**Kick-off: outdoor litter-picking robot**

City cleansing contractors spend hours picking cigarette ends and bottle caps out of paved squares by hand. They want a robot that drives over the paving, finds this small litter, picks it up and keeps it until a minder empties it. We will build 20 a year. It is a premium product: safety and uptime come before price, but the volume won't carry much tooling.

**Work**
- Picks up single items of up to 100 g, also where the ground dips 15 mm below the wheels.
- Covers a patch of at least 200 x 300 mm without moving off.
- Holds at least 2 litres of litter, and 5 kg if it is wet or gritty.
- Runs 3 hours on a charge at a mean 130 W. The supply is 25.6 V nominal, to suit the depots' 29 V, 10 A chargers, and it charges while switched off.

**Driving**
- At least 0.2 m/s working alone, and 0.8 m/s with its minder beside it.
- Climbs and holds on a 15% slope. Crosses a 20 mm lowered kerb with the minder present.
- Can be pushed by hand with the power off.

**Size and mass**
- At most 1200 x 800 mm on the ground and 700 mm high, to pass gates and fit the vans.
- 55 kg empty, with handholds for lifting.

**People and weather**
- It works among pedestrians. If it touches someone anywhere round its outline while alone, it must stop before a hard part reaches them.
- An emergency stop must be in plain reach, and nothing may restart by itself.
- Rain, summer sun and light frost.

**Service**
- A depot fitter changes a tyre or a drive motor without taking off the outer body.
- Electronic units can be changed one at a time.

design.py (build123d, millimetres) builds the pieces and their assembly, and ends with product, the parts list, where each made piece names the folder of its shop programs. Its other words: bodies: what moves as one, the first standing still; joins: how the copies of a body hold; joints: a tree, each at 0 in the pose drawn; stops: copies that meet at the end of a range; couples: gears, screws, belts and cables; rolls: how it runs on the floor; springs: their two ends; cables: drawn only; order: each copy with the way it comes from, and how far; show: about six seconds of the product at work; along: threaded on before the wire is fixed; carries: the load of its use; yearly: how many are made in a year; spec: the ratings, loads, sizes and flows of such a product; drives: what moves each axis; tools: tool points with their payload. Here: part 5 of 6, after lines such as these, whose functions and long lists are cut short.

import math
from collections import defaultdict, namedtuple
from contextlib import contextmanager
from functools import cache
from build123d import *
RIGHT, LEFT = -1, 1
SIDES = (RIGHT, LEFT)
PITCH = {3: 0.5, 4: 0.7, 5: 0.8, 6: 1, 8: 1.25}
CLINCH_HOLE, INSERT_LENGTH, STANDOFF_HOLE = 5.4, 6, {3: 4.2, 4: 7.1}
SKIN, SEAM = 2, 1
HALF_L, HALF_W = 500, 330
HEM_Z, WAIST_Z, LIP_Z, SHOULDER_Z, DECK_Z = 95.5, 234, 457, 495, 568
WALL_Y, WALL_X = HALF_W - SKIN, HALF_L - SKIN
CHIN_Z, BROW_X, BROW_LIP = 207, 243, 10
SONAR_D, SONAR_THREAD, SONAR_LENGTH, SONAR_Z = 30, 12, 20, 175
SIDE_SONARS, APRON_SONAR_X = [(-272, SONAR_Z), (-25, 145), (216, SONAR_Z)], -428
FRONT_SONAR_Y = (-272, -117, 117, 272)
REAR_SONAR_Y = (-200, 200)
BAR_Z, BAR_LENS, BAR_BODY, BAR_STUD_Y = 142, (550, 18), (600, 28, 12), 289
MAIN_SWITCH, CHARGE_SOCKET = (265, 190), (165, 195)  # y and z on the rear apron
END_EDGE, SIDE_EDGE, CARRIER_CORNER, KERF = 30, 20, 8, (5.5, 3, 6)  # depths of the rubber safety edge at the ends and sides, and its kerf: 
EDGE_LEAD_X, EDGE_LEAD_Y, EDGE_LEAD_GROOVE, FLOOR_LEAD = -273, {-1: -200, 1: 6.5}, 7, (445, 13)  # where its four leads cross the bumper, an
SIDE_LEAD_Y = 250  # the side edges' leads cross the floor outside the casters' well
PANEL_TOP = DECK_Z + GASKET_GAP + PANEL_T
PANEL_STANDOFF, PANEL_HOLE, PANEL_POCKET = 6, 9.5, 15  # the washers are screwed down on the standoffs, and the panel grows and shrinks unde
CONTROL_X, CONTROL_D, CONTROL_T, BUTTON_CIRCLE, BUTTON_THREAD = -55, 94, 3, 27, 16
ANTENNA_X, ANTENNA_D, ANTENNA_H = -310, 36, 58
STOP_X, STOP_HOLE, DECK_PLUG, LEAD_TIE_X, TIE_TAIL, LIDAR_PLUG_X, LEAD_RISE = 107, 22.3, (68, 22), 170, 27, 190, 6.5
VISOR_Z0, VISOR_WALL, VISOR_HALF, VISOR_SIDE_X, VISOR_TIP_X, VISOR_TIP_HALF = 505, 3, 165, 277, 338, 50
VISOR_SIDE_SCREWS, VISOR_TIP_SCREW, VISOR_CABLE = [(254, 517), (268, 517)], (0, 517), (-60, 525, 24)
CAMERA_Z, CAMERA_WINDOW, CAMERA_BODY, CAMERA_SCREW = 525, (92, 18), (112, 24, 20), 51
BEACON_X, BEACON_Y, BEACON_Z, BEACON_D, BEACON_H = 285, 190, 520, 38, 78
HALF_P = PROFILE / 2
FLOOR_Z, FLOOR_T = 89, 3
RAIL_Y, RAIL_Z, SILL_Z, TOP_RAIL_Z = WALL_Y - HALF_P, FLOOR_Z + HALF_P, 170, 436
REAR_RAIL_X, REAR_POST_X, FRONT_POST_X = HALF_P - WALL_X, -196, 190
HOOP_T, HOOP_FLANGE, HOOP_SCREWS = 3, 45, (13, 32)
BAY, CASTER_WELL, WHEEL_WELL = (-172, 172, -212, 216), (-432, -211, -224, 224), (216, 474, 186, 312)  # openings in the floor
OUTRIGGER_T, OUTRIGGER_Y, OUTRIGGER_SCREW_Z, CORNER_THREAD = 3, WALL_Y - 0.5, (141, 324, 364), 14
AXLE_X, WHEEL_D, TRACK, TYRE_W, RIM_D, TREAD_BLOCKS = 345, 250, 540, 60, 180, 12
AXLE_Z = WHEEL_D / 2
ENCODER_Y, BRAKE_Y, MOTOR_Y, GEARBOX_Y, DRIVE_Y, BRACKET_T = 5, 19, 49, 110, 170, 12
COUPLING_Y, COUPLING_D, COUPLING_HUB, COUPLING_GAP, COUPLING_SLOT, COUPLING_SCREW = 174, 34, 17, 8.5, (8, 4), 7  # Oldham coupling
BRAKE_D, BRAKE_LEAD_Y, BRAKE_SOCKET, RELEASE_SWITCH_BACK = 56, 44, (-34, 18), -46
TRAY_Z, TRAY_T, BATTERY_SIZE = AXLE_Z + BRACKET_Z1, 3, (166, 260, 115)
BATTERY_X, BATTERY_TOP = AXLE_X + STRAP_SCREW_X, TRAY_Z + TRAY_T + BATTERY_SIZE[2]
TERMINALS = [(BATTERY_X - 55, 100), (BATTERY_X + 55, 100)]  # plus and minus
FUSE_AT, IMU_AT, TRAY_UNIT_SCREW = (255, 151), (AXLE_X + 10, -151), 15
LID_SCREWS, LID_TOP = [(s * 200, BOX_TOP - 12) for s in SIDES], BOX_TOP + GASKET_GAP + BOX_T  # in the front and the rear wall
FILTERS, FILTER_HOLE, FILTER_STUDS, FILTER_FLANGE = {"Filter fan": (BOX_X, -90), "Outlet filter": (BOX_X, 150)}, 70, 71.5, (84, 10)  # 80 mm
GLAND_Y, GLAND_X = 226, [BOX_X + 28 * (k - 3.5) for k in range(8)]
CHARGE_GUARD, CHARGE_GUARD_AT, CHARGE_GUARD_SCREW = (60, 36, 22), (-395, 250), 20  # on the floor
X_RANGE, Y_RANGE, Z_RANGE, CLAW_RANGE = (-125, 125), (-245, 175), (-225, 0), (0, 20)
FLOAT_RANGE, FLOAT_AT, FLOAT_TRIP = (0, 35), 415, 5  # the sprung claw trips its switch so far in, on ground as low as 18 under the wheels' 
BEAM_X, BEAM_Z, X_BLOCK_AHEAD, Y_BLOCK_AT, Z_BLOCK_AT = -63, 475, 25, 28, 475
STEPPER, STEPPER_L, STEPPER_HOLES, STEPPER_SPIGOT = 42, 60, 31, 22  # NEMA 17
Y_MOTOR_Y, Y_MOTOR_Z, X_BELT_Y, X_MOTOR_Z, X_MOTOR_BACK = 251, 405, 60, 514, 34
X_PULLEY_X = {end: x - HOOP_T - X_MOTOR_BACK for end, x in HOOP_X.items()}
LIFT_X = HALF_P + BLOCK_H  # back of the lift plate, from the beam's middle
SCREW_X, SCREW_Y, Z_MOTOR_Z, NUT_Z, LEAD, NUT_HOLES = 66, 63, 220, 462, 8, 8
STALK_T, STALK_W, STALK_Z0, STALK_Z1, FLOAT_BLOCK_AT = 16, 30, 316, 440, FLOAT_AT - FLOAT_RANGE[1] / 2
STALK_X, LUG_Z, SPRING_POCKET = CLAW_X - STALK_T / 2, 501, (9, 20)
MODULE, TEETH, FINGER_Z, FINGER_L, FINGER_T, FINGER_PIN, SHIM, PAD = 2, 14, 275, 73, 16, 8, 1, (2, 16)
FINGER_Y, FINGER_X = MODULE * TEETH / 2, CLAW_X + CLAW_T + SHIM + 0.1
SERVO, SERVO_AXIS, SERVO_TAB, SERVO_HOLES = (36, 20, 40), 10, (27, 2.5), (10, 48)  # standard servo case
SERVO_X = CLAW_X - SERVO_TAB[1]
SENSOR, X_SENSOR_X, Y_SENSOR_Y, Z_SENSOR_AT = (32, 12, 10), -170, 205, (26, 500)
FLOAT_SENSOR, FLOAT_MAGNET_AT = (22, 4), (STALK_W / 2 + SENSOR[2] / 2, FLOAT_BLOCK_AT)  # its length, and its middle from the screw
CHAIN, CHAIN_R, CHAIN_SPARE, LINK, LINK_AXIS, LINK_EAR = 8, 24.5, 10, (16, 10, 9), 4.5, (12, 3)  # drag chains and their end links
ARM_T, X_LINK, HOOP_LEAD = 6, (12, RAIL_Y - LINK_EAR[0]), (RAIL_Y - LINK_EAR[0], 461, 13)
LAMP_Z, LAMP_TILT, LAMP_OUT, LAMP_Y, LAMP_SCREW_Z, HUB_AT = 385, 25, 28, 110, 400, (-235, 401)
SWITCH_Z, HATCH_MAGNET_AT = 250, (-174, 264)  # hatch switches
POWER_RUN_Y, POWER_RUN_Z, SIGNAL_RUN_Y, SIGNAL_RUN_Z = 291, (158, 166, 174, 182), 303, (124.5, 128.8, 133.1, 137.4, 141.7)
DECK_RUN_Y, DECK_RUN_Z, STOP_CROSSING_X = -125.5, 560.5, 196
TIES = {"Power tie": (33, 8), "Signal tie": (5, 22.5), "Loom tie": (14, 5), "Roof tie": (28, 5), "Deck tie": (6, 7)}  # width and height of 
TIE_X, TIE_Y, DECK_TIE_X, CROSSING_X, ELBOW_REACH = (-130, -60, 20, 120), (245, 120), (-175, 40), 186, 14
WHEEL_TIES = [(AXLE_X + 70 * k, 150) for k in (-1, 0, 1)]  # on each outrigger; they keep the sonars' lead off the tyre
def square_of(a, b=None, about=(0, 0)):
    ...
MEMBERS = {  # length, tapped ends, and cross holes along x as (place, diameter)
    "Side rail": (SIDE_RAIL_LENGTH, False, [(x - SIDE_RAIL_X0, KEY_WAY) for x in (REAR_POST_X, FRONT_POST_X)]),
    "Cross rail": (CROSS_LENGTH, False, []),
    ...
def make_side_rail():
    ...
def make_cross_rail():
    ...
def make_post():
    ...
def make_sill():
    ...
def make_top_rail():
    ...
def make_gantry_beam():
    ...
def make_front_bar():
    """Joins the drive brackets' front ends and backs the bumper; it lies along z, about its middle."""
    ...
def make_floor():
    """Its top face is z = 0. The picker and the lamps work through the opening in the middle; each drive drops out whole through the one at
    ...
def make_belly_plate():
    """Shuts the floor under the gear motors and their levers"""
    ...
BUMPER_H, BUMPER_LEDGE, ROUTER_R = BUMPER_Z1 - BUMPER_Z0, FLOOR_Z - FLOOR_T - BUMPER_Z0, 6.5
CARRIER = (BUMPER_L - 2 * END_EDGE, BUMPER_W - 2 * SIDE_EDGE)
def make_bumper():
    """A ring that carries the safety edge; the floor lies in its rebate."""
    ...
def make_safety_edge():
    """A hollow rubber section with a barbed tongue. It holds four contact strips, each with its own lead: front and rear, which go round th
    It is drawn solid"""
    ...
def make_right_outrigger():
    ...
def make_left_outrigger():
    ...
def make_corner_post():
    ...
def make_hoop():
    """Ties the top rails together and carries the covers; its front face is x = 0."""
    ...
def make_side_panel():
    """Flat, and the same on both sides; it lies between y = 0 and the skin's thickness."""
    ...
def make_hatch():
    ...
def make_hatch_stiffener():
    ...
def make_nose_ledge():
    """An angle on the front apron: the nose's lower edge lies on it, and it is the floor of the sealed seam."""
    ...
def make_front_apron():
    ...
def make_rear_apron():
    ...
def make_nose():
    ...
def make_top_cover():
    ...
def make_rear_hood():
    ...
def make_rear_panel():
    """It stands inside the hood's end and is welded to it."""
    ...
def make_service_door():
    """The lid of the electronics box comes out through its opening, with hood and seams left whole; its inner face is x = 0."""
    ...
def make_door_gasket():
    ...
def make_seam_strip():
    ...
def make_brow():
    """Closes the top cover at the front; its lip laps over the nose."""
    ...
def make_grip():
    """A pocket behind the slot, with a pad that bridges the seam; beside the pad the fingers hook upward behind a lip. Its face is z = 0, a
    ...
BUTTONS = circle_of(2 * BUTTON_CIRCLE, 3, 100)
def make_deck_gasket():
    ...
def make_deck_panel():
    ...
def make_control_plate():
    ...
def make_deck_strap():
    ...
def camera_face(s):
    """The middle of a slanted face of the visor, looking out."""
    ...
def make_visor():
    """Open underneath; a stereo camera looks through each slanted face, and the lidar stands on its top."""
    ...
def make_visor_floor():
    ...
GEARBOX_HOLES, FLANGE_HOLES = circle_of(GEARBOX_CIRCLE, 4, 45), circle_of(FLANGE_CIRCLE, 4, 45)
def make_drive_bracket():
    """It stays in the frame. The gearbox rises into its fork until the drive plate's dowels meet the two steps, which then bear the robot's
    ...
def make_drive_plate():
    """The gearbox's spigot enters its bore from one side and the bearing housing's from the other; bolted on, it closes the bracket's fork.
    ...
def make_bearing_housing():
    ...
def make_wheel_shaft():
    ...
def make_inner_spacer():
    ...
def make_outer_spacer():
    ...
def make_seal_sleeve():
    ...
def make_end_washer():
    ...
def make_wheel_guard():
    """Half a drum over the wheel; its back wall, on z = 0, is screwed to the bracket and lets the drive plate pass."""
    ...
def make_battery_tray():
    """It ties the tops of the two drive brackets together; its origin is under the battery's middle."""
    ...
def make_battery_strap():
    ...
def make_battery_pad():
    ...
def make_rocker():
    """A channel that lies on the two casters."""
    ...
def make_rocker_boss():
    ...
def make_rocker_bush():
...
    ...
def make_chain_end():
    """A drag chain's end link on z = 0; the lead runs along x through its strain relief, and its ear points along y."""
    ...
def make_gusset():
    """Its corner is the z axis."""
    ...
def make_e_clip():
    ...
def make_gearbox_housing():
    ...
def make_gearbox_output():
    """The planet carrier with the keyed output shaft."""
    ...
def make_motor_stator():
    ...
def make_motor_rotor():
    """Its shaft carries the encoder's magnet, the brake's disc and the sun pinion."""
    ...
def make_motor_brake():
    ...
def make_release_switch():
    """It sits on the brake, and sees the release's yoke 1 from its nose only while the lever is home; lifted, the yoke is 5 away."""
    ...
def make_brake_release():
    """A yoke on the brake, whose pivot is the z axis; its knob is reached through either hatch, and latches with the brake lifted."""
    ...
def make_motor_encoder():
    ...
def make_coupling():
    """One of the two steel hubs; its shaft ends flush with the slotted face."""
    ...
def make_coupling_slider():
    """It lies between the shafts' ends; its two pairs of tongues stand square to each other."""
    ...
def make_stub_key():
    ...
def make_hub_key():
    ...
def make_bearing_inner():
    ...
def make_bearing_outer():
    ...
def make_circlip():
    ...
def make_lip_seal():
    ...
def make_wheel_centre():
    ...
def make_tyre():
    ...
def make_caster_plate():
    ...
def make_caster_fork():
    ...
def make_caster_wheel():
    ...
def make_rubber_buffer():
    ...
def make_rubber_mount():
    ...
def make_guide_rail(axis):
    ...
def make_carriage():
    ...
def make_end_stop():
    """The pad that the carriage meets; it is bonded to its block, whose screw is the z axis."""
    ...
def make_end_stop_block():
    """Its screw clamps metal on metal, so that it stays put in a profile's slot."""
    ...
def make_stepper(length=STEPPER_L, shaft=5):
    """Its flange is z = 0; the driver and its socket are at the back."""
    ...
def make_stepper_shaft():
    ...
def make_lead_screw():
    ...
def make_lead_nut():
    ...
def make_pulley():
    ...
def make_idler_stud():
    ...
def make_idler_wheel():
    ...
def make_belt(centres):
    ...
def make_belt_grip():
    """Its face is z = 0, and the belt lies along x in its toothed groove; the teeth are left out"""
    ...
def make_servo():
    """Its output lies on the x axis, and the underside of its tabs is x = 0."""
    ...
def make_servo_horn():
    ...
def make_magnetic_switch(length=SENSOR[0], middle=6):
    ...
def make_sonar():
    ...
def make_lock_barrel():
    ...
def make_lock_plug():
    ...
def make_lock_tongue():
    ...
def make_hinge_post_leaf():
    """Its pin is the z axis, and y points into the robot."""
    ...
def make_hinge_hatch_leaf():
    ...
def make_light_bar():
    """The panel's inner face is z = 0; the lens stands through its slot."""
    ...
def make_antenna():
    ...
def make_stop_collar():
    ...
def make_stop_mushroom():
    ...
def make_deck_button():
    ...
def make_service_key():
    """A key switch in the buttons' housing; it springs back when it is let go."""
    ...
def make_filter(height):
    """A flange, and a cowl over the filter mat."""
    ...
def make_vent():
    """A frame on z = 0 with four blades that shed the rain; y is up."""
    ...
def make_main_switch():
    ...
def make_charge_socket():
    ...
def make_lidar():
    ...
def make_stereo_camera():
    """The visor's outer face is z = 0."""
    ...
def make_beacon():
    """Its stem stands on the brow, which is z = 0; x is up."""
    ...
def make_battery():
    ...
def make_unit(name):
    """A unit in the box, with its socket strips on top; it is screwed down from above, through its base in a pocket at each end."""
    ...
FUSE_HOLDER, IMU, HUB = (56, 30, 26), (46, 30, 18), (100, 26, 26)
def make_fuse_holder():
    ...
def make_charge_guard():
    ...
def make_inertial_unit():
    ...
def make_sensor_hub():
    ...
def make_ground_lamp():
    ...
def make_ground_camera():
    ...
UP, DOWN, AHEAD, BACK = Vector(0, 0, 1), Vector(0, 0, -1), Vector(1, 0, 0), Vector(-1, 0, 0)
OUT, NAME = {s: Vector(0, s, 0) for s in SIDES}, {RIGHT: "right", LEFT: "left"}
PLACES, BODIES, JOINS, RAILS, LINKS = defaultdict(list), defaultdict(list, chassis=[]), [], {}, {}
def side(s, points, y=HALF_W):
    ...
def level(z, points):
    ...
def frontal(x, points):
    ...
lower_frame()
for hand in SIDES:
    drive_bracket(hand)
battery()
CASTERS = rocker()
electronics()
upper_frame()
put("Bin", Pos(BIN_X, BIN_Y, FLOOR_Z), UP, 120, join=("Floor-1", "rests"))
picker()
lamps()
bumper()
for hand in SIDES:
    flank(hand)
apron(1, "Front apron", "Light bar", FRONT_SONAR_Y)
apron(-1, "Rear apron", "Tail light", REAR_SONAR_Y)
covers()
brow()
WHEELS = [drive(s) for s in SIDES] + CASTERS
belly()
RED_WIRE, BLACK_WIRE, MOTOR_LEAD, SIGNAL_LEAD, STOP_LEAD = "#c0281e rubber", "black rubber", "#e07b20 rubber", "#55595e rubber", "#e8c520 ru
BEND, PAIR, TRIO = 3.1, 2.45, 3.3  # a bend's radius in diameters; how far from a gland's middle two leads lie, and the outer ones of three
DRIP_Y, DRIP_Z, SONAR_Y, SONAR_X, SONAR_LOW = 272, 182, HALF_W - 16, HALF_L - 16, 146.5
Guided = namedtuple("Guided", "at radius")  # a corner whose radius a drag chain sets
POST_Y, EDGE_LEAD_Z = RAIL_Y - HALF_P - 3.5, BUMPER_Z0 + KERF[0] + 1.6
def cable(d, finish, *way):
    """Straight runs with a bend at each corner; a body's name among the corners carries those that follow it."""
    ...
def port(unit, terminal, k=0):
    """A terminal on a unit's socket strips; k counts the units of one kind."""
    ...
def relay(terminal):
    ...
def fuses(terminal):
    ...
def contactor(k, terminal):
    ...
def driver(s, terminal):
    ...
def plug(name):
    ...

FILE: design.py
def arch(a, b, z):
    return [a, (a[0], a[1], z), (b[0], b[1], z), b]


def out_of_box(terminal, z, s, gland, off_middle, down_to, out_to):
    """From a terminal over to a gland, down through it, and outward."""
    x = GLAND_X[gland] + off_middle
    return [*arch(tuple(terminal), (x, s * GLAND_Y, down_to), z), *[(x, s * out_to, down_to)] * bool(out_to)]


def drip_loop(terminal, z, s, gland, off_middle, up_to):
    way = out_of_box(terminal, z, s, gland, off_middle, DRIP_Z, DRIP_Y)
    return [*way, (*way[-1][:2], up_to)]


def forward(terminal, over, s, gland, off_middle, layer, y):
    """Along a side rail in one of five layers, and inward along the drive rail."""
    z, x = SIGNAL_RUN_Z[layer], CROSSING_X if s == RIGHT else STOP_CROSSING_X
    return [*out_of_box(terminal, over, s, gland, off_middle, z, POST_Y), *side(s, [(-178, z)], POST_Y), *side(s, [(-152, z), (146, z)], SIGNAL_RUN_Y),
            *side(s, [(168, z), (x, z)], POST_Y), (x, y, z)]


def box_wiring():
    for d, finish, a, b, z in [
        # Wheels
        (6, RED_WIRE, fuses("wheels"), contactor(0, "in"), 302),
        (6, RED_WIRE, contactor(0, "out"), contactor(1, "in"), 298),
        (5, RED_WIRE, contactor(1, "out"), driver(RIGHT, "plus"), 298),
        (5, RED_WIRE, driver(RIGHT, "plus on"), driver(LEFT, "plus"), 279),
        (5, BLACK_WIRE, fuses("wheels' minus"), driver(LEFT, "minus"), 282),
        (5, BLACK_WIRE, driver(LEFT, "minus on"), driver(RIGHT, "minus"), 292),
        (3, BLACK_WIRE, fuses("drivers' logic"), driver(LEFT, "logic"), 298),
        (3, BLACK_WIRE, driver(LEFT, "logic on"), driver(RIGHT, "logic"), 280),
        # Brakes and picker
        (4, BLACK_WIRE, fuses("brakes"), port("Brake relay", "in"), 285),
        (4, MOTOR_LEAD, fuses("picker"), port("Picker relay", "in"), 293),
        (4, MOTOR_LEAD, port("Picker relay", "out"), port("Picker fuse", "supply"), 301),
        # Other supplies
        (4, BLACK_WIRE, fuses("12 V"), port("Converter 12 V", "in"), 275),
        (4, BLACK_WIRE, fuses("5 V"), port("Converter 5 V", "in"), 300),
        (4, BLACK_WIRE, fuses("board"), plug("Supply"), 277),
        (4, BLACK_WIRE, fuses("safety relay"), relay("supply"), 286),
        (4, BLACK_WIRE, port("Converter 12 V", "computer"), port("Computer", "supply"), 291),
        (4, BLACK_WIRE, port("Converter 5 V", "sonars"), plug("Sonar supply"), 285),
        (3, BLACK_WIRE, port("Converter 5 V", "radio"), port("Radio stop", "supply"), 289),
        # Commands: the CAN bus runs from the board through both wheel drivers and on into the picker's lead
        (3, SIGNAL_LEAD, plug("Computer"), port("Computer", "board"), 289),
        (3, SIGNAL_LEAD, plug("CAN"), driver(RIGHT, "CAN"), 289),
        (3, SIGNAL_LEAD, driver(RIGHT, "CAN on"), driver(LEFT, "CAN"), 270),
        (3, SIGNAL_LEAD, driver(LEFT, "CAN on"), port("Picker fuse", "CAN"), 272),
        (3, SIGNAL_LEAD, relay("computer"), port("Computer", "safety relay"), 295),
        (3, BLACK_WIRE, port("Radio stop", "antenna"), port("Computer", "diplexer"), 286),
        # The safety relay's outputs
        (3, STOP_LEAD, relay("coil 1"), contactor(0, "coil"), 306),
        (3, STOP_LEAD, relay("coil 2"), contactor(1, "coil"), 294),
        (3, STOP_LEAD, relay("brake coil"), port("Brake relay", "coil"), 286),
        (3, STOP_LEAD, relay("picker coil"), port("Picker relay", "coil"), 283),
        (3, STOP_LEAD, relay("right torque off"), driver(RIGHT, "torque off"), 295),
        (3, STOP_LEAD, relay("left torque off"), driver(LEFT, "torque off"), 292),
        # What it watches inside the box
        (3, STOP_LEAD, contactor(0, "mirror"), relay("mirror 1"), 299),
        (3, STOP_LEAD, contactor(1, "mirror"), relay("mirror 2"), 290),
        (3, STOP_LEAD, port("Brake relay", "feedback"), relay("brake feedback"), 289),
        (3, STOP_LEAD, port("Picker relay", "feedback"), relay("picker feedback"), 290),
        (3, STOP_LEAD, driver(RIGHT, "speed"), relay("right speed"), 292),
        (3, STOP_LEAD, driver(LEFT, "speed"), relay("left speed"), 292),
        (4, STOP_LEAD, port("Radio stop", "contacts"), relay("radio"), 282),
        (3, STOP_LEAD, plug("Watchdog"), relay("watchdog"), 276),
    ]:
        cable(d, finish, *arch(tuple(a), tuple(b), z))
    cable(3, BLACK_WIRE, *arch((*FILTERS["Filter fan"], LID_TOP), tuple(port("Converter 12 V", "fan")), 298))

def power():
    z = dict(zip(("left", "right", "minus", "plus"), POWER_RUN_Z))
    corner = lambda name: (CROSSING_X, POWER_RUN_Y, z[name])
    plus, minus = [(x, y, BATTERY_TOP + 8) for x, y in TERMINALS]
    fuse_in, fuse_out = [(FUSE_AT[0] + e * TRAY_UNIT_SCREW, FUSE_AT[1] + FUSE_HOLDER[1] / 2 - 8, TRAY_Z + TRAY_T + FUSE_HOLDER[2]) for e in (1, -1)]
    switch, socket = Vector(45 - HALF_L, *MAIN_SWITCH), Vector(28 - HALF_L, *CHARGE_SOCKET)
    guard = lambda u: Vector(CHARGE_GUARD_AT[0] + u, CHARGE_GUARD_AT[1] + CHARGE_GUARD[1] / 2 - 8, FLOOR_Z + CHARGE_GUARD[2])
    cable(6, RED_WIRE, *arch(plus, fuse_in, plus[2] + 22))
    cable(6, RED_WIRE, fuse_out, (*fuse_out[:2], 222), (CROSSING_X, fuse_out[1], 222), (CROSSING_X, 200, 222), (CROSSING_X, 240, z["plus"]), corner("plus"),
          (-405, POWER_RUN_Y, z["plus"]), switch + (22, 8, 0), switch + (0, 8, 0))
    cable(6, RED_WIRE, *out_of_box(fuses("main switch"), 282, LEFT, 0, 0, 184, 0), switch + (-8, -16, 0))
    cable(6, BLACK_WIRE, *out_of_box(fuses("battery minus"), 292, LEFT, 1, 0, z["minus"], POWER_RUN_Y), corner("minus"), (CROSSING_X, 70, z["minus"]),
          (CROSSING_X, 70, minus[2] + 22), (minus[0] - 32, 70, minus[2] + 22), (*minus[:2], minus[2] + 22), minus)
    cable(4, RED_WIRE, socket + (0, 5, -4), socket + (18, 5, -4), (-450, 205, 140), guard(-17) + UP * 29, guard(-17))
    cable(4, RED_WIRE, guard(17), guard(17) + UP * 19, (switch.X - 10, switch.Y + 6, guard(17).Z + 19), switch + (-10, 6, -14.8))
    for d, finish, terminal, over, off_middle, low, v in ((4, BLACK_WIRE, fuses("charge minus"), 276, -PAIR, 170, 0), (3, STOP_LEAD, relay("charge pilot"), 284, PAIR, 163, -5)):
        cable(d, finish, *out_of_box(terminal, over, LEFT, 2, off_middle, low, 0), (-425, 205 + 2 * v, low), socket + (32, v, 3), socket + (0, v, 3))
    for s, over, gland in ((LEFT, 293, 3), (RIGHT, 298, 4)):
        name, y, low = NAME[s], s * (MOTOR_Y + 14), z["left"]
        cable(7, MOTOR_LEAD, *out_of_box(driver(s, "motor"), over, LEFT, gland, 0, z[name], POWER_RUN_Y), corner(name), *[(CROSSING_X, 40, z[name]), (CROSSING_X, 0, low)] * (s < 0),
              (CROSSING_X, y, low), (220, y, low), (275, y, AXLE_Z), (AXLE_X - 42, y, AXLE_Z))


def brakes_and_edges():
    """Each brake, each brake's release switch and each of the safety edge's four zones has a lead of its own."""
    for s, over, gland, off_middle, layer in ((LEFT, 285, 5, -TRIO, 0), (RIGHT, 285, 5, 0, 4)):
        socket = Vector(AXLE_X + BRAKE_SOCKET[0], s * BRAKE_LEAD_Y, AXLE_Z - s * BRAKE_SOCKET[1])
        way = forward(port("Brake relay", f"{NAME[s]} brake"), over, LEFT, gland, off_middle, layer, socket.Y)
        cable(3, BLACK_WIRE, *way, (240, *way[-1][1:]), socket + BACK * 25, socket)
    for s, over, gland, off_middle, layer in ((LEFT, 280, 5, TRIO, 1), (RIGHT, 280, 6, 0, 3)):
        socket = Vector(AXLE_X + RELEASE_SWITCH_BACK, s * BRAKE_LEAD_Y, AXLE_Z)
        way = forward(relay(f"{NAME[s]} release"), over, LEFT, gland, off_middle, layer, socket.Y)
        cable(3, STOP_LEAD, *way, (240, *way[-1][1:]), socket + BACK * 15, socket)
    z, (tongue_x, tongue_y), y = EDGE_LEAD_Z, [size / 2 - KERF[2] for size in CARRIER], EDGE_LEAD_Y[1]
    cable(3, STOP_LEAD, *forward(relay("front edge"), 300, LEFT, 6, TRIO, 2, y), (260, y, SIGNAL_RUN_Z[2]), (300, y, 156), (400, y, 156), (FLOOR_LEAD[0] - 1, y, 125),
          (FLOOR_LEAD[0] - 1, y, z), (tongue_x, y, z))
    x, y = CASTER_WELL[0] + 8, EDGE_LEAD_Y[-1]
    cable(3, STOP_LEAD, *out_of_box(relay("rear edge"), 281, RIGHT, 0, TRIO, 170, 0), (x, y, 145), (x, y, z), (-tongue_x, y, z))
    for s, over, off_middle in ((LEFT, 304, -TRIO), (RIGHT, 276, -PAIR)):
        cable(3, STOP_LEAD, *out_of_box(relay(f"{NAME[s]} edge"), over, s, 6, off_middle, 170, 0), *side(s, [(EDGE_LEAD_X, 130), (EDGE_LEAD_X, z)], SIDE_LEAD_Y - 1), (EDGE_LEAD_X, s * tongue_y, z))


def hub(k):
    """The corner before a socket of the sensor hub, and the socket."""
    return [(FRONT_POST_X + HALF_P - HUB[2] - gap, HUB_AT[0] + 12 * (k - 3), HUB_AT[1] + 5) for gap in (16, 0)]


def signals():
    turn_x = hub(0)[0][0]
    for layer, (s, over) in enumerate(((RIGHT, 294), (LEFT, 306))):
        y = s * (ENCODER_Y + 8)
        cable(4, SIGNAL_LEAD, *forward(driver(s, "encoder"), over, RIGHT, 2, -s * PAIR, layer, y), (280, y, AXLE_Z), (AXLE_X - 32, y, AXLE_Z))
    cable(4, BLACK_WIRE, *forward(plug("Light bar"), 271, RIGHT, 3, -PAIR, 2, 0), (260, 0, SIGNAL_RUN_Z[2]), (300, 0, 156), (400, 0, 156), (440, 0, BAR_Z), (WALL_X - BAR_BODY[2], 0, BAR_Z))
    lamp = lambda y, ahead=0: lamp_plane().from_local_coords((y, ahead, 6))
    cable(4, BLACK_WIRE, *forward(plug("Ground lamps"), 266, RIGHT, 3, PAIR, 3, -215), (CROSSING_X, -215, lamp(0).Z), lamp(-215), lamp(-LAMP_Y - 60))
    cable(3, BLACK_WIRE, *[lamp(s * y, ahead) for s in SIDES for y, ahead in [(LAMP_Y - 60, 0), (40, 0), (22, 22)][::-s]])
    y = hub(0)[0][1]
    cable(4, SIGNAL_LEAD, *forward(port("Computer", "hub"), 287, RIGHT, 1, PAIR, 4, y + 2), (CROSSING_X, y, 330), (turn_x, y, 365), *hub(0))
    cable(4, SIGNAL_LEAD, *hub(1)[::-1], (turn_x, hub(1)[0][1], 505), (STOP_X + 30, -150, 535), (DECK_PLUG[0], -90, 535), (*DECK_PLUG, 535), (*DECK_PLUG, DECK_Z - 12))
    cable(5, BLACK_WIRE, *level(DECK_Z + LEAD_RISE, [(DECK_PLUG[0] + ELBOW_REACH, DECK_PLUG[1]), (STOP_X + 16, DECK_PLUG[1]), (LEAD_TIE_X - 15, 0), (LIDAR_PLUG_X, 0)]))
    for k, s in ((2, RIGHT), (3, LEFT)):
        y, back = VISOR_CABLE[0] + s * 3, [camera_face(s).from_local_coords((-s * 30, 0, -VISOR_WALL - CAMERA_BODY[2] - gap)) for gap in (15 if s < 0 else 38, 0)]
        cable(4, SIGNAL_LEAD, *hub(k)[::-1], (turn_x, hub(k)[0][1], 520 - 15 * k), (205, y, CAMERA_Z - 4 * (k - 2)), *[(228, y, CAMERA_Z), (back[0].X, y, CAMERA_Z)] * (s > 0), *back)
    camera = [lamp_plane().from_local_coords((0, -ahead, 16)) for ahead in (50, 16)]
    cable(4, SIGNAL_LEAD, *hub(4)[::-1], (turn_x, hub(4)[0][1], 440), (190, -195, 440), (camera[0].X, -100, 440), (camera[0].X, -40, camera[0].Z), *camera)
    imu = (IMU_AT[0], IMU_AT[1] + IMU[1] / 2 - 8, TRAY_Z + TRAY_T + IMU[2])
    cable(4, SIGNAL_LEAD, imu, (*imu[:2], 275), (200, imu[1], 275), (turn_x, hub(5)[0][1], 350), *hub(5))
    way = out_of_box(plug("Tail light"), 303, RIGHT, 1, -PAIR, BAR_Z, 0)
    cable(4, BLACK_WIRE, *way, (BAR_BODY[2] - WALL_X, -GLAND_Y, BAR_Z))


def sonar_bus():
    """From sensor to sensor round the shell."""
    r, y = SONAR_THREAD / 2, SONAR_Y
    (rear_x, _), (middle_x, _), (front_x, _) = SIDE_SONARS
    (first, tied_z), *_, (last, _) = WHEEL_TIES
    link = lambda *way: cable(3, SIGNAL_LEAD, *way)
    link(*out_of_box(plug("Sonars"), 295, RIGHT, 0, -TRIO, SONAR_Z, 0), (-450, REAR_SONAR_Y[0], SONAR_Z), (SONAR_LENGTH - HALF_L, REAR_SONAR_Y[0], SONAR_Z))
    for x, row in ((-SONAR_X, REAR_SONAR_Y), (SONAR_X, FRONT_SONAR_Y)):
        for a, b in zip(row, row[1:]):
            link((x, a + r, SONAR_Z), (x, b - r, SONAR_Z))
    link(*frontal(-SONAR_X, [(REAR_SONAR_Y[1] + r, SONAR_Z), (225, SONAR_Z), (245, 162), (y, 162)]), (-460, y, SONAR_Z), (APRON_SONAR_X - r, y, SONAR_Z))
    for s in SIDES:
        link(*side(s, [(APRON_SONAR_X + r, SONAR_Z), (rear_x - r, SONAR_Z)], y))
        link(*side(s, [(rear_x, SONAR_Z - r), (rear_x, SONAR_LOW), (-250, SONAR_LOW)], y), *side(s, [(-220, SONAR_LOW), (-176, SONAR_LOW)], POST_Y),
             *side(s, [(-146, SONAR_LOW), (middle_x - r, SONAR_LOW)], y))
        link(*side(s, [(middle_x + r, SONAR_LOW), (140, SONAR_LOW)], y), *side(s, [(170, SONAR_LOW), (184, SONAR_LOW), (200, SONAR_Z), (front_x, SONAR_Z)], POST_Y),
             (front_x, s * (HALF_W - SONAR_LENGTH), SONAR_Z))
        link(*side(s, [(front_x + r, SONAR_Z), (first - 42, SONAR_Z)], y),
             *side(s, [(first - 15, tied_z), (last + 15, tied_z), (last + 42, SONAR_Z), (SONAR_X, SONAR_Z)], OUTRIGGER_Y - OUTRIGGER_T - 5.5),
             (SONAR_X, s * (FRONT_SONAR_Y[-1] + r), SONAR_Z))


def deck_and_stops():
    def under_deck(terminal, over, gland, off_middle, y, x):
        way = drip_loop(terminal, over, RIGHT, gland, off_middle, 500)
        return [*way, (way[-1][0], y, 538), (-210, y, 538), (-188, y, DECK_RUN_Z), (x, y, DECK_RUN_Z)]

    hub_y, beacon_y, stop_y, key_y, start_y, reset_y = [DECK_RUN_Y + 4.5 * (k - 2.5) for k in range(6)]
    cable(3, BLACK_WIRE, *drip_loop(port("Computer", "antenna"), 284, RIGHT, 0, 0, 520), (ANTENNA_X, 0, 520), (ANTENNA_X, 0, DECK_Z - 12))
    reset, start, key = [Vector(CONTROL_X + x, y, PANEL_TOP + CONTROL_T - 26) for x, y in BUTTONS]
    cable(3, STOP_LEAD, *under_deck(relay("reset"), 277, 4, -PAIR, reset_y, -155), (-130, reset_y + 30, 539), (-110, 0, 539), reset + DOWN * 14, reset)
    cable(4, SIGNAL_LEAD, *under_deck(plug("Buttons"), 269, 4, PAIR, start_y, -130), (-105, start_y + 30, 539), start + DOWN * 14, start)
    cable(4, STOP_LEAD, *under_deck(relay("service key"), 293, 5, -PAIR, key_y, -90), (-60, key_y + 30, 539), key + DOWN * 14, key)
    cable(4, STOP_LEAD, *under_deck(relay("mushroom"), 285, 5, PAIR, stop_y, STOP_X), (STOP_X, -50, 540), (STOP_X, -11, 540))
    cable(4, BLACK_WIRE, *under_deck(plug("Beacon"), 256, 6, PAIR, beacon_y, 160), (160, BEACON_Y, DECK_RUN_Z), (205, BEACON_Y, BEACON_Z), (BROW_X - 12, BEACON_Y, BEACON_Z))
    cable(4, BLACK_WIRE, *under_deck(port("Converter 12 V", "hub"), 300, 7, -PAIR, hub_y, 110), (*hub(6)[0][:2], 548), *hub(6))
    x = REAR_POST_X + HALF_P + SENSOR[2] / 2
    for s, over in ((RIGHT, 287), (LEFT, 302)):
        cable(4, STOP_LEAD, *drip_loop(relay(f"{NAME[s]} hatch"), over, s, 7, PAIR, 220), (x, s * DRIP_Y, 220), (x, s * RAIL_Y, 220), (x, s * RAIL_Y, SWITCH_Z - 10))


def drag_chain(slide, on_body, moving_body, way, stroke):
    """The chain between its two end links, half as long as its stroke and a bend; gives the way of the lead that lies in it.
    It is drawn as a smooth band among the cables, without its links"""
    fixed, moving = [LINKS[f"{slide} {end}"] + way * (LINK[0] / 2) for end in ("fixed", "moving")]
    apex = (fixed.dot(way) + moving.dot(way) + stroke / 2 + CHAIN_SPARE) / 2 + CHAIN_R
    bend = [Guided(end + way * (apex - end.dot(way)), CHAIN_R) for end in (fixed, moving)]
    cable(CHAIN, "black plastic", on_body, fixed, *bend, moving_body, moving)
    return [*bend, moving_body]


def picker_leads():
    """Supply and CAN leave the picker's terminal block in one lead, and pass from stepper to stepper and on to the servo, on high-flex leads that lie in three drag chains."""
    socket, travel_of = STEPPER / 2 + 7, lambda *spans: sum(high - low for low, high in spans)
    travel = lambda v: Vector(X_PULLEY_X[-1] - socket, X_BELT_Y + v, X_MOTOR_Z - STEPPER_L + 8)
    cross = lambda u: Vector(BEAM_X + u, Y_MOTOR_Y - socket, Y_MOTOR_Z - STEPPER_L + 8)
    lifter = lambda v: Vector(BEAM_X + SCREW_X - socket, SCREW_Y + v, Z_MOTOR_Z - STEPPER_L + 3)
    beam = lambda *points: [(BEAM_X + x, y, z) for x, y, z in points]
    (y, z, _), tie_x = HOOP_LEAD, LIFT_X - 5.5
    cable(5, MOTOR_LEAD, *drip_loop(port("Picker fuse", "picker"), 291, LEFT, 7, -PAIR, 430), (-330, 200, 430), travel(-5.5) + BACK * 54, travel(-5.5))
    cable(3, SIGNAL_LEAD, (X_SENSOR_X - 6, y, z - 2.5), (-290, y, z - 2.5), (-290, 110, travel(0).Z), travel(5.5) + BACK * 14, travel(5.5))
    low, high = LINKS["travel fixed"], LINKS["travel moving"]
    cable(4, MOTOR_LEAD, travel(0), travel(0) + BACK * 26, (-302, y, z + 2.2), (-150, y, z + 2.2), low + BACK * 50, *drag_chain("travel", "chassis", "travel", AHEAD, travel_of(X_RANGE)),
          *beam((-12, y, high.Z), (-12, 235, high.Z), (-19, 198, high.Z), (-19, 198, 400), (0, 198, 375)), cross(0) + (0, -25, 0), cross(0))
    cable(3, SIGNAL_LEAD, "travel", *beam((0, Y_SENSOR_Y - 6, 495), (0, 185, 495), (-19, 185, 495), (-19, 185, cross(0).Z)), cross(-5) + (0, -16, 0), cross(-5))
    low, high = LINKS["cross fixed"], LINKS["cross moving"]
    cable(4, MOTOR_LEAD, "travel", cross(5), cross(5) + (0, -25, 0), *beam((5, 160, low.Z + 1), (5, 60, low.Z + 1)), (low.X, 25, low.Z),
          *drag_chain("cross", "travel", "cross", OUT[RIGHT], travel_of(Y_RANGE)), (high.X, 52, high.Z),
          *beam((41, 52, high.Z), (37, SCREW_Y, 315), (tie_x, SCREW_Y, 285), (tie_x, SCREW_Y, lifter(0).Z)), lifter(0))
    cable(3, SIGNAL_LEAD, "cross", *beam((37, 48, Z_SENSOR_AT[1]), (37, SCREW_Y + 5, Z_SENSOR_AT[1]), (37, SCREW_Y + 5, 315), (tie_x, SCREW_Y + 5, 285), (tie_x, SCREW_Y + 5, lifter(0).Z)), lifter(5))
    low, high, servo = LINKS["lift fixed"], LINKS["lift moving"], Vector(BEAM_X + SERVO_X - 12, -FINGER_Y - 5.5, SERVO_MID_Z + SERVO[2] / 2)
    cable(3, BLACK_WIRE, "cross", lifter(-5), *beam((tie_x, SCREW_Y - 5, lifter(0).Z), (tie_x, SCREW_Y - 5, 205), (tie_x, low.Y, 205)), low + DOWN * 48,
          *drag_chain("lift", "cross", "float", UP, travel_of(Z_RANGE, FLOAT_RANGE)), high + DOWN * 43, servo + UP * 30, servo)
    x, y, z = STALK_X - 6, STALK_W / 2 + 2, SERVO_MID_Z + 10
    cable(3, SIGNAL_LEAD, "float", *beam((x, y, FLOAT_MAGNET_AT[1] - SENSOR[1] / 2), (x, y, z), (x, SERVO[1] / 2 - FINGER_Y, z)))


box_wiring()
power()
brakes_and_edges()
signals()
sonar_bus()
deck_and_stops()
picker_leads()


def copies(piece, shape):
    return [place * shape for place in PLACES[piece]]


if __name__ == "__main__":
    assembly = Compound(children=[
        *copies("Floor", make_floor()),  # Floor
        *copies("Floor grommet", make_grommet(FLOOR_LEAD[1], FLOOR_LEAD[1] - 4, FLOOR_T)),  # Floor grommet
        *copies("Belly plate", make_belly_plate()),  # Belly plate
        *copies("Bin peg", make_bin_peg()),  # Bin peg
        *copies("Charge guard", make_charge_guard()),  # Charge guard
        *copies("Side rail", make_side_rail()),  # Side rail
        *copies("Cross rail", make_cross_rail()),  # Cross rail
        *copies("Gusset", make_gusset()),  # Gusset
        *copies("Drive bracket", make_drive_bracket()),  # Drive bracket
        *copies("Drive plate", make_drive_plate()),  # Drive plate
        *copies("Gearbox housing", make_gearbox_housing()),  # Gearbox housing
        *copies("Gearbox output", make_gearbox_output()),  # Gearbox output
        *copies("Motor stator", make_motor_stator()),  # Motor stator
        *copies("Motor rotor", make_motor_rotor()),  # Motor rotor
        *copies("Motor brake", make_motor_brake()),  # Motor brake
        *copies("Brake release", make_brake_release()),  # Brake release
        *copies("Release switch", make_release_switch()),  # Release switch
        *copies("Motor encoder", make_motor_encoder()),  # Motor encoder
        *copies("Coupling", make_coupling()),  # Coupling
        *copies("Coupling slider", make_coupling_slider()),  # Coupling slider
        *copies("Bearing housing", make_bearing_housing()),  # Bearing housing
        *copies("Wheel shaft", make_wheel_shaft()),  # Wheel shaft
        *copies("Key 5x5x14", make_stub_key()),  # Key 5x5x14
        *copies("Bearing inner ring", make_bearing_inner()),  # Bearing inner ring
        *copies("Bearing outer ring", make_bearing_outer()),  # Bearing outer ring
        *copies("Inner spacer", make_inner_spacer()),  # Inner spacer
        *copies("Outer spacer", make_outer_spacer()),  # Outer spacer
        *copies("Circlip", make_circlip()),  # Circlip
        *copies("Lip seal", make_lip_seal()),  # Lip seal
        *copies("Seal sleeve", make_seal_sleeve()),  # Seal sleeve
        *copies("Wheel guard", make_wheel_guard()),  # Wheel guard
        *copies("Key 6x6x18", make_hub_key()),  # Key 6x6x18
        *copies("Wheel centre", make_wheel_centre()),  # Wheel centre
        *copies("Tyre", make_tyre()),  # Tyre
        *copies("End washer", make_end_washer()),  # End washer
        *copies("Front bar", make_front_bar()),  # Front bar
        *copies("Battery tray", make_battery_tray()),  # Battery tray
        *copies("Fuse holder", make_fuse_holder()),  # Fuse holder
        *copies("Inertial unit", make_inertial_unit()),  # Inertial unit
        *copies("Battery", make_battery()),  # Battery
        *copies("Battery strap", make_battery_strap()),  # Battery strap
        *copies("Battery pad", make_battery_pad()),  # Battery pad
        *copies("Rocker", make_rocker()),  # Rocker
        *copies("Rocker boss", make_rocker_boss()),  # Rocker boss
        *copies("Rocker bush", make_rocker_bush()),  # Rocker bush
        *copies("Caster plate", make_caster_plate()),  # Caster plate
        *copies("Caster fork", make_caster_fork()),  # Caster fork
        *copies("Caster wheel", make_caster_wheel()),  # Caster wheel
        *copies("Rocker pin", make_rocker_pin()),  # Rocker pin
        *copies("Bulkhead", make_bulkhead()),  # Bulkhead
        *copies("E-clip", make_e_clip()),  # E-clip
        *copies("Shelf", make_shelf()),  # Shelf
        *copies("Rubber buffer", make_rubber_buffer()),  # Rubber buffer
        *copies("Rubber mount", make_rubber_mount()),  # Rubber mount
        *copies("Electronics box", make_electronics_box()),  # Electronics box
        *copies("Corner seal", make_corner_seal()),  # Corner seal
        *copies("Fuse block", make_unit("Fuse block")),  # Fuse block
        *copies("Contactor", make_unit("Contactor")),  # Contactor
        *copies("Picker relay", make_unit("Picker relay")),  # Picker relay
        *copies("Picker fuse", make_unit("Picker fuse")),  # Picker fuse
        *copies("Brake relay", make_unit("Brake relay")),  # Brake relay
        *copies("Motor driver", make_unit("Motor driver")),  # Motor driver
        *copies("Converter 12 V", make_unit("Converter 12 V")),  # Converter 12 V
        *copies("Converter 5 V", make_unit("Converter 5 V")),  # Converter 5 V
        *copies("Radio stop", make_unit("Radio stop")),  # Radio stop
        *copies("Computer", make_unit("Computer")),  # Computer
        *copies("Safety relay", make_unit("Safety relay")),  # Safety relay
        *copies("Controller board", make_controller_board()),  # Controller board
        *copies("Box lid", make_box_lid()),  # Box lid
        *copies("Lid gasket", make_lid_gasket()),  # Lid gasket
        *copies("Filter fan", make_filter(36)),  # Filter fan
        *copies("Outlet filter", make_filter(22)),  # Outlet filter
        *copies("Sill", make_sill()),  # Sill
        *copies("Post", make_post()),  # Post
        *copies("Top rail", make_top_rail()),  # Top rail
        *copies("Hatch switch", make_magnetic_switch()),  # Hatch switch
        *copies("Right outrigger", make_right_outrigger()),  # Right outrigger
        *copies("Left outrigger", make_left_outrigger()),  # Left outrigger
        *copies("Signal tie", make_cable_tie("Signal tie")),  # Signal tie
        *copies("Power tie", make_cable_tie("Power tie")),  # Power tie
        *copies("Loom tie", make_cable_tie("Loom tie")),  # Loom tie
        *copies("Roof tie", make_cable_tie("Roof tie")),  # Roof tie
        *copies("Bin", make_bin()),  # Bin
        *copies("X rail", make_guide_rail("X")),  # X rail
        *copies("X carriage", make_carriage()),  # X carriage
        *copies("End stop", make_end_stop()),  # End stop
        *copies("End stop block", make_end_stop_block()),  # End stop block
        *copies("Home switch", make_magnetic_switch()),  # Home switch
        *copies("Gantry beam", make_gantry_beam()),  # Gantry beam
        *copies("Y rail", make_guide_rail("Y")),  # Y rail
        *copies("Y carriage", make_carriage()),  # Y carriage
        *copies("Motor end", make_motor_end()),  # Motor end
        *copies("Magnet", make_magnet()),  # Magnet
        *copies("Stepper", make_stepper()),  # Stepper
        *copies("Stepper shaft", make_stepper_shaft()),  # Stepper shaft
        *copies("Pulley", make_pulley()),  # Pulley
        *copies("Idler end", make_idler_end()),  # Idler end
        *copies("Idler stud", make_idler_stud()),  # Idler stud
        *copies("Idler wheel", make_idler_wheel()),  # Idler wheel
        *copies("Travel clamp", make_travel_clamp()),  # Travel clamp
        *copies("Lift plate", make_lift_plate()),  # Lift plate
        *copies("Z rail", make_guide_rail("Z")),  # Z rail
        *copies("Z carriage", make_carriage()),  # Z carriage
        *copies("Lift stepper", make_stepper(STEPPER_L + 5, 8)),  # Lift stepper
        *copies("Lead screw", make_lead_screw()),  # Lead screw
        *copies("Lead nut", make_lead_nut()),  # Lead nut
        *copies("Slider", make_slider()),  # Slider
        *copies("Float rail", make_guide_rail("Float")),  # Float rail
        *copies("Float carriage", make_carriage()),  # Float carriage
        *copies("Float spring", make_float_spring()),  # Float spring
        *copies("Stalk", make_stalk()),  # Stalk
        *copies("Float switch", make_magnetic_switch(*FLOAT_SENSOR)),  # Float switch
        *copies("Claw body", make_claw_body()),  # Claw body
        *copies("Servo", make_servo()),  # Servo
        *copies("Servo horn", make_servo_horn()),  # Servo horn
        *copies("Driven finger", make_driven_finger()),  # Driven finger
        *copies("Finger pad", make_finger_pad()),  # Finger pad
        *copies("Finger tip", make_finger_tip()),  # Finger tip
        *copies("Idle finger", make_idle_finger()),  # Idle finger
        *copies("Cross clamp", make_cross_clamp()),  # Cross clamp
        *copies("Cross belt", make_belt(2 * Y_MOTOR_Y)),  # Cross belt
        *copies("Belt grip", make_belt_grip()),  # Belt grip
        *copies("Chain end", make_chain_end()),  # Chain end
        *copies("Chain arm", make_chain_arm()),  # Chain arm
        *copies("Chain tray", make_chain_tray()),  # Chain tray
        *copies("Hoop", make_hoop()),  # Hoop
        *copies("Hoop grommet", make_grommet(HOOP_LEAD[2], HOOP_LEAD[2] - 4, HOOP_T)),  # Hoop grommet
        *copies("Motor bracket", make_motor_bracket()),  # Motor bracket
        *copies("Idler bracket", make_idler_bracket()),  # Idler bracket
        *copies("Travel belt", make_belt(X_PULLEY_X[1] - X_PULLEY_X[-1])),  # Travel belt
        *copies("Lamp bar", make_lamp_bar()),  # Lamp bar
        *copies("Ground lamp", make_ground_lamp()),  # Ground lamp
        *copies("Ground camera", make_ground_camera()),  # Ground camera
        *copies("Sensor hub", make_sensor_hub()),  # Sensor hub
        *copies("Bumper", make_bumper()),  # Bumper
        *copies("Safety edge", make_safety_edge()),  # Safety edge
        *copies("Corner post", make_corner_post()),  # Corner post
        *copies("Bumper sleeve", make_bumper_sleeve()),  # Bumper sleeve
        *copies("Side panel", make_side_panel()),  # Side panel
        *copies("Seam seal", make_seam_seal()),  # Seam seal
        *copies("Sonar", make_sonar()),  # Sonar
        *copies("Grip", make_grip()),  # Grip
        *copies("Hatch", make_hatch()),  # Hatch
        *copies("Hinge post leaf", make_hinge_post_leaf()),  # Hinge post leaf
        *copies("Hinge hatch leaf", make_hinge_hatch_leaf()),  # Hinge hatch leaf
        *copies("Hatch stiffener", make_hatch_stiffener()),  # Hatch stiffener
        *copies("Lock barrel", make_lock_barrel()),  # Lock barrel
        *copies("Lock plug", make_lock_plug()),  # Lock plug
        *copies("Lock tongue", make_lock_tongue()),  # Lock tongue
        *copies("Front apron", make_front_apron()),  # Front apron
        *copies("Nose ledge", make_nose_ledge()),  # Nose ledge
        *copies("Light bar", make_light_bar()),  # Light bar
        *copies("Rear apron", make_rear_apron()),  # Rear apron
        *copies("Tail light", make_light_bar()),  # Tail light
        *copies("Seam strip", make_seam_strip()),  # Seam strip
        *copies("Nose", make_nose()),  # Nose
        *copies("Rear hood", make_rear_hood()),  # Rear hood
        *copies("Rear panel", make_rear_panel()),  # Rear panel
        *copies("Service door", make_service_door()),  # Service door
        *copies("Door gasket", make_door_gasket()),  # Door gasket
        *copies("Vent", make_vent()),  # Vent
        *copies("Antenna", make_antenna()),  # Antenna
        *copies("Main switch", make_main_switch()),  # Main switch
        *copies("Charge socket", make_charge_socket()),  # Charge socket
        *copies("Top cover", make_top_cover()),  # Top cover
        *copies("Stop collar", make_stop_collar()),  # Stop collar
        *copies("Stop mushroom", make_stop_mushroom()),  # Stop mushroom
        *copies("Deck plug", make_deck_plug()),  # Deck plug
        *copies("Deck tie", make_cable_tie("Deck tie")),  # Deck tie
        *copies("Deck gasket", make_deck_gasket()),  # Deck gasket

        *copies("Deck panel", make_deck_panel()),  # Deck panel
        *copies("Control plate", make_control_plate()),  # Control plate
        *copies("Deck button", make_deck_button()),  # Deck button
        *copies("Service key", make_service_key()),  # Service key
        *copies("Deck strap", make_deck_strap()),  # Deck strap
        *copies("Visor", make_visor()),  # Visor
        *copies("Lidar", make_lidar()),  # Lidar
        *copies("Stereo camera", make_stereo_camera()),  # Stereo camera
        *copies("Visor floor", make_visor_floor()),  # Visor floor
        *copies("Brow", make_brow()),  # Brow
        *copies("Grommet", make_grommet(VISOR_CABLE[2], VISOR_CABLE[2] - 8, SKIN + VISOR_WALL)),  # Grommet
        *copies("Beacon", make_beacon()),  # Beacon
        *copies("Button screw M3x6", make_button_screw(3, 6)),  # Button screw M3x6
        *copies("Button screw M3x8", make_button_screw(3, 8)),  # Button screw M3x8
        *copies("Button screw M3x12", make_button_screw(3, 12)),  # Button screw M3x12
        *copies("Button screw M3x16", make_button_screw(3, 16)),  # Button screw M3x16
        *copies("Button screw M3x30", make_button_screw(3, 30)),  # Button screw M3x30
        *copies("Button screw M4x6", make_button_screw(4, 6)),  # Button screw M4x6
        *copies("Button screw M4x8", make_button_screw(4, 8)),  # Button screw M4x8
        *copies("Button screw M4x10", make_button_screw(4, 10)),  # Button screw M4x10
        *copies("Button screw M4x12", make_button_screw(4, 12)),  # Button screw M4x12
        *copies("Button screw M4x14", make_button_screw(4, 14)),  # Button screw M4x14
        *copies("Button screw M4x16", make_button_screw(4, 16)),  # Button screw M4x16
        *copies("Button screw M5x12", make_button_screw(5, 12)),  # Button screw M5x12
        *copies("Button screw M5x16", make_button_screw(5, 16)),  # Button screw M5x16
        *copies("Button screw M6x8", make_button_screw(6, 8)),  # Button screw M6x8
        *copies("Button screw M6x10", make_button_screw(6, 10)),  # Button screw M6x10
        *copies("Button screw M6x12", make_button_screw(6, 12)),  # Button screw M6x12
        *copies("Button screw M6x16", make_button_screw(6, 16)),  # Button screw M6x16
        *copies("Button screw M6x20", make_button_screw(6, 20)),  # Button screw M6x20
        *copies("Button screw M6x25", make_button_screw(6, 25)),  # Button screw M6x25
        *copies("Button screw M6x45", make_button_screw(6, 45)),  # Button screw M6x45
        *copies("Button screw M8x20", make_button_screw(8, 20)),  # Button screw M8x20
        *copies("Cap screw M3x8", make_cap_screw(3, 8)),  # Cap screw M3x8
        *copies("Cap screw M3x10", make_cap_screw(3, 10)),  # Cap screw M3x10
        *copies("Cap screw M3x12", make_cap_screw(3, 12)),  # Cap screw M3x12
        *copies("Cap screw M3x20", make_cap_screw(3, 20)),  # Cap screw M3x20
        *copies("Cap screw M5x20", make_cap_screw(5, 20)),  # Cap screw M5x20
        *copies("Hex screw M5x40", make_hex_screw(5, 40)),  # Hex screw M5x40
        *copies("Cap screw M6x20", make_cap_screw(6, 20)),  # Cap screw M6x20
        *copies("Cap screw M6x25", make_cap_screw(6, 25)),  # Cap screw M6x25
        *copies("Clinch nut", make_clinch_nut()),  # Clinch nut
        *copies("Countersunk screw M6x35", make_countersunk_screw(6, 35)),  # Countersunk screw M6x35
        *copies("Dowel", make_dowel()),  # Dowel
        *copies("Gland M16", make_gland(16)),  # Gland M16
        *copies("Insert M3", make_insert(3, 4)),  # Insert M3
        *copies("Insert M4", make_insert(4, INSERT_LENGTH)),  # Insert M4
        *copies("Large washer", make_large_washer()),  # Large washer
        *copies("Lock nut M4", make_lock_nut(4)),  # Lock nut M4
        *copies("Lock nut M5", make_lock_nut(5)),  # Lock nut M5
        *copies("Lock nut M6", make_lock_nut(6)),  # Lock nut M6
        *copies("Lock nut M8", make_lock_nut(8)),  # Lock nut M8
        *copies("Lock washer", make_lock_washer()),  # Lock washer
        *copies("Panel screw", make_button_screw(4, 8)),  # Panel screw
        *copies("Panel washer", make_tongue_washer()),  # Panel washer
        *copies("Ring nut M12", make_ring_nut(12)),  # Ring nut M12
        *copies("Ring nut M16", make_ring_nut(16)),  # Ring nut M16
        *copies("Ring nut M22", make_ring_nut(22)),  # Ring nut M22
        *copies("Ring nut M32", make_ring_nut(32)),  # Ring nut M32
        *copies("Set screw M3x4", make_set_screw(3, 4)),  # Set screw M3x4
        *copies("Set screw M4x6", make_set_screw(4, 6)),  # Set screw M4x6
        *copies("Shim washer", make_shim_washer()),  # Shim washer
        *copies("Shoulder screw", make_shoulder_screw()),  # Shoulder screw
        *copies("Slot nut M3", make_slot_nut(3)),  # Slot nut M3
        *copies("Slot nut M4", make_slot_nut(4)),  # Slot nut M4
        *copies("Slot nut M6", make_slot_nut(6)),  # Slot nut M6
        *copies("Standoff M3x10", make_standoff(3, 10)),  # Standoff M3x10
        *copies("Standoff M4x4", make_standoff(4, 4)),  # Standoff M4x4
        *copies("Standoff M4x6", make_standoff(4, PANEL_STANDOFF)),  # Standoff M4x6
        *copies("Stud M4x12", make_stud(4, 12)),  # Stud M4x12
        *copies("Stud M4x20", make_stud(4, 20)),  # Stud M4x20
        *copies("Stud M5x16", make_stud(5, 16)),  # Stud M5x16
        *copies("Tapping screw", make_tapping_screw(3.5, 6.5)),  # Tapping screw
        *copies("Tongue washer", make_tongue_washer()),  # Tongue washer
    ])

ALU_SHEET, ALU_BAR, ALU_PROFILE, STAINLESS = "aluminium 5052-H32", "aluminium 6061-T6", "aluminium 6063-T6", "stainless steel 304"
WHITE, SLATE, BLACK = "#dde1e3 paint", "#3b464d paint", "#232527 paint"


def made(material, finish, *names):
    return {name: {"folder": name.lower().replace(" ", "_"), "material": material, "finish": finish} for name in names}


def bought(what, finish, grams, *threads, **more):
    return {"bought": what, "finish": finish, "grams": grams, **({"threads": sum(threads, [])} if threads else {}), **more}


def thread(d, points, way, depth, male=False, pitch=None):
    return [{"male": male, "d": d, "pitch": pitch or PITCH[d], "from": list(Vector(p)), "to": list(Vector(p) + way * depth)} for p in points]


def panel_thread(d, length):
    return thread(d, [(0, 0, 0)], DOWN, length, True, FINE_PITCH)


def feet(reach):
    return thread(4, [(e * reach, 0, 0) for e in (-1, 1)], UP, 9)


GEAR_MOTOR = "brushless motor 24 V 200 W 3000 rpm, IP65, with planetary gearbox 30:1, safety encoder 1024 lines, and spring brake 1 Nm with latching hand release and a safety sensor on the release"
WHEEL, CASTER = "drive wheel 250 x 60, solid rubber on aluminium, keyed bore 20", "sealed swivel caster 125 x 32 with ball-bearing wheel"
STEPPER_NAME = "closed-loop stepper NEMA 17 24 V 1.5 A 0.35 Nm, IP65, with CAN driver"
LIFT_NAME = "closed-loop stepper NEMA 17 24 V 1.5 A, IP65, with CAN driver, brake, stainless lead screw Tr8x8 and nut"
SERVO_NAME, IDLER, HINGE = "CAN bus servo 24 V 1.8 Nm, IP67, with metal gears, two ball races, hexagonal horn, a switch input and the bus's end resistor", "GT2 idler 20 teeth with ball bearings on M5 stud", "stainless continuous hinge 220"
LOCK, STOP_BUTTON = "quarter-turn lock M16 with detents", "emergency stop button 22 mm, two break contacts, 24 V"
RAIL_STOP = "end stop for 12 mm profile rail, aluminium with a bonded polyurethane pad"
STEPPER_THREADS = thread(3, level(0, square_of(STEPPER_HOLES)), DOWN, 6)
UNIT_NAMES = {
    "Fuse block": ("eight-way blade fuse block 32 V 60 A with minus bar, and breakers that reset when the supply is switched off", "black plastic", 140),
    "Contactor": ("DC contactor 24 V 50 A with coil diode and mirror contact", "black plastic", 160),
    "Picker relay": ("safety output relay 24 V 6 A, two force-guided contacts in series and a feedback contact", "#e8c520 plastic", 90),
    "Picker fuse": ("terminal block with a 5 A blade fuse, 32 V, and through terminals for minus and CAN", "black plastic", 30),
    "Brake relay": ("safety output relay 24 V 6 A for two brake coils, with two force-guided contacts in series, varistors and a feedback contact", "#e8c520 plastic", 90),
    "Motor driver": ("brushless motor driver 24 V 20 A with safe torque off, separate logic supply, inrush limiter, brake chopper and resistor, encoder output, and CAN in and out", "#2b4f8c paint", 240),
    "Converter 12 V": ("DC converter 24 V to 12 V 6 A", "aluminium", 90),
    "Converter 5 V": ("DC converter 24 V to 5 V 3 A", "aluminium", 70),
    "Radio stop": ("radio stop receiver 5 V 1 W with two contacts each for stop, enabling button and reset", "#e07b20 plastic", 80),
    "Computer": ("fanless vision computer 12 V 20 W with satellite receiver and antenna diplexer", "black aluminium", 480),
    "Safety relay": ("configurable safety relay 24 V 6 W with sixteen separate two-channel inputs, four feedback inputs, six safe outputs, monitored reset, "
                     "and a speed and direction monitor for two encoders", "#e8c520 plastic", 380)}
TOUCH_DOWN = FINGER_L - FINGER_Z + 1.5  # the lift's place at which the swinging finger tips just clear level ground
SCREW_STANDARD = {"Button": "ISO7380", "Cap": "ISO4762", "Countersunk": "ISO10642", "Hex": "ISO4017", "Set": "ISO4026"}

product = {
    "name": "Outdoor litter-picking robot",
    "yearly": 20,
    "pieces": {
        **made(ALU_PROFILE, "aluminium", *MEMBERS),
        **made(ALU_SHEET, WHITE, "Side panel", "Hatch", "Nose", "Top cover", "Rear hood", "Rear panel", "Service door", "Control plate"),
        **made(ALU_SHEET, SLATE, "Front apron", "Rear apron"),
        **made(ALU_SHEET, BLACK, "Brow", "Visor floor"),
        **made(ALU_SHEET, "#d2b49a paint", "Deck strap"),
        **made(ALU_SHEET, "aluminium", "Floor", "Belly plate", "Hoop", "Hatch stiffener", "Seam strip", "Battery tray", "Battery strap", "Bulkhead", "Shelf", "Electronics box", "Box lid", "Lamp bar",
               "Motor end", "Idler end", "Motor bracket", "Idler bracket", "Lift plate", "Slider", "Claw body", "Chain arm", "Chain tray", "Right outrigger", "Left outrigger", "Nose ledge"),
        **made(ALU_BAR, "aluminium", "Front bar", "Stalk", "Corner post", "Drive bracket", "Drive plate", "Bearing housing", "Outer spacer"),
        **made(STAINLESS, "stainless steel", "Wheel shaft", "Inner spacer", "Seal sleeve", "End washer", "Rocker pin", "Lock tongue", "Float spring"),
        **made("stainless spring steel 301", "stainless steel", "Finger tip"),
        **made("mild steel S235", BLACK, "Rocker", "Rocker boss"),
        **made("acetal (POM)", "white plastic", "Rocker bush"),
        **made("HDPE", "#2c2e33 plastic", "Bumper"),
        **made("ASA", "#222326 plastic", "Grip", "Wheel guard", "Deck panel", "Visor"),
        **made("PETG", "#e06a28 plastic", "Driven finger", "Idle finger", "Travel clamp", "Cross clamp", "Bin", "Bin peg"),
        **made("rubber EPDM", "black rubber", "Finger pad"),
        **made("foam", "black rubber", "Deck gasket", "Door gasket", "Lid gasket", "Battery pad"),  # closed-cell EPDM sponge
        **made("FR4", "green", "Controller board"),
        **{name: {"bought": f"{SCREW_STANDARD[name.split()[0]]} {name.split()[2]}", "finish": "stainless steel"} for name in PLACES if " screw M" in name},
        "Panel screw": {"bought": "ISO7380 M4x8", "finish": "blackened steel", "material": STAINLESS},
        "Panel washer": bought("large washer DIN 9021 M4", "blackened steel", 0.8, material=STAINLESS),
        **{f"Slot nut M{d}": bought(f"T-slot nut M{d} with spring ball, for slot 8", "zinc steel", 8, thread(d, [(0, 0, -0.7)], DOWN, SLOT_NUT_DEPTH - 0.7)) for d in (3, 4, 6)},
        **{f"Ring nut M{d}": bought(f"panel nut M{d}x1.5", "nickel", d // 3, thread(d, [(0, 0, 0)], UP, h, pitch=FINE_PITCH)) for d, (_, h) in RING_NUT.items()},
        **{f"Lock nut M{d}": {"bought": f"ISO10511 M{d}", "finish": "stainless steel"} for d in LOCK_NUT},
        "Large washer": bought("large washer DIN 440 M6", "stainless steel", 5), "Lock washer": bought("lock washer DIN 7980 M3", "stainless steel", 0.1),
        "Bumper sleeve": bought("spacer sleeve 10 x 6.4 x 7", "stainless steel", 2.5), "Dowel": {"bought": "ISO2338 5x12"}, "Magnet": {"bought": "MAGNET 10x3"},
        "Tongue washer": bought("large washer DIN 9021 M4", "stainless steel", 0.8), "Shim washer": bought("shim washer DIN 988 6x12x1", "stainless steel", 0.7),
        "Insert M3": {"bought": "INSERT M3x4"}, "Insert M4": {"bought": "INSERT M4x6"}, "Tapping screw": {"bought": "TAPPING 3.5x6.5", "finish": "stainless steel"},
        "Clinch nut": {"bought": "CLINCH M4"}, **{name: {"bought": name.upper().replace("X", "x")} for name in PLACES if name.startswith(("Standoff", "Stud"))},
        "Stud M4x12": {"bought": "STUD M4x12", "finish": SLATE},  # pressed in flush, and coated with the apron
        "E-clip": {"bought": "DIN6799 12"},
        "Gland M16": {"bought": "GLAND M16", "finish": "black plastic"},
        "Deck plug": bought("angled M12 bulkhead plug, IP67", "black plastic", 14, panel_thread(12, 12)),
        **{name: bought(f"cable tie on an adhesive foot, loop {w} x {h}", "black plastic", 1, material="PA6") for name, (w, h) in TIES.items()},
        "Bearing inner ring": {"bought": "BEARING 6204"}, "Bearing outer ring": {"bought": "BEARING 6204"},
        "Shoulder screw": bought("shoulder screw ISO 7379 8x16 M6", "stainless steel", 13, thread(6, [(0, 0, 0)], DOWN, 11, True)),
        "Corner seal": bought("bead of neutral-cure silicone sealant", "#8a8d90 rubber", 3, material="silicone"),
        "Gusset": bought("die-cast gusset 28 x 28 for slot 8", "aluminium", 22),
        "Grommet": bought("rubber grommet 24", "black rubber", 3, material="rubber EPDM"),
        **{name: bought("rubber grommet 13", "black rubber", 1, material="rubber EPDM") for name in ("Hoop grommet", "Floor grommet")},
        "Seam seal": bought("self-adhesive EPDM T section 12 x 3.5", "black rubber", 10, material="rubber EPDM"),
        "Safety edge": bought(f"pressure-sensitive safety edge 24 V in four zones, each with its lead and end resistor 8k2; EPDM sections {END_EDGE} x {BUMPER_H} and {SIDE_EDGE} x {BUMPER_H} with moulded corners, IP65",
                              "#2c2e33 rubber", 970, material="rubber EPDM"),
        "Chain end": bought("end link with strain relief for drag chain 8 x 8, radius 25", "black plastic", 2, material="PA6"),
        "Vent": bought("louvred vent 110 x 60 with insect mesh", "#dde1e3 plastic", 35, material="ASA"),
        "Filter fan": bought("filter fan 80 mm 12 V 2 W 25 m3/h with plug, IP54", "black plastic", 120), "Outlet filter": bought("outlet filter 80 mm, IP54", "black plastic", 40),
        "Key 5x5x14": bought("parallel key DIN 6885 B 5x5x14", "stainless steel", 3), "Key 6x6x18": bought("parallel key DIN 6885 A 6x6x18", "stainless steel", 5),
        "Circlip": bought("circlip DIN 472 47x1.75", "blackened steel", 7, flexible=True, material="spring steel"),
        "Lip seal": bought("radial lip seal 28x47x7", "black rubber", 12, material="rubber NBR"),
        "Coupling": bought("steel hub for Oldham coupling 34, keyed bore 14, 35 Nm rated and 70 peak", "blackened steel", 90, thread(4, [(0, COUPLING_D / 2, COUPLING_SCREW)], OUT[RIGHT], 10)),
        "Coupling slider": bought("greased ductile iron slider for Oldham coupling 34", "blackened steel", 55),
        "Gearbox housing": bought(GEAR_MOTOR, "blackened steel", 620, thread(5, level(DRIVE_Y, GEARBOX_HOLES), DOWN, 10)), "Gearbox output": bought(GEAR_MOTOR, "steel", 380),
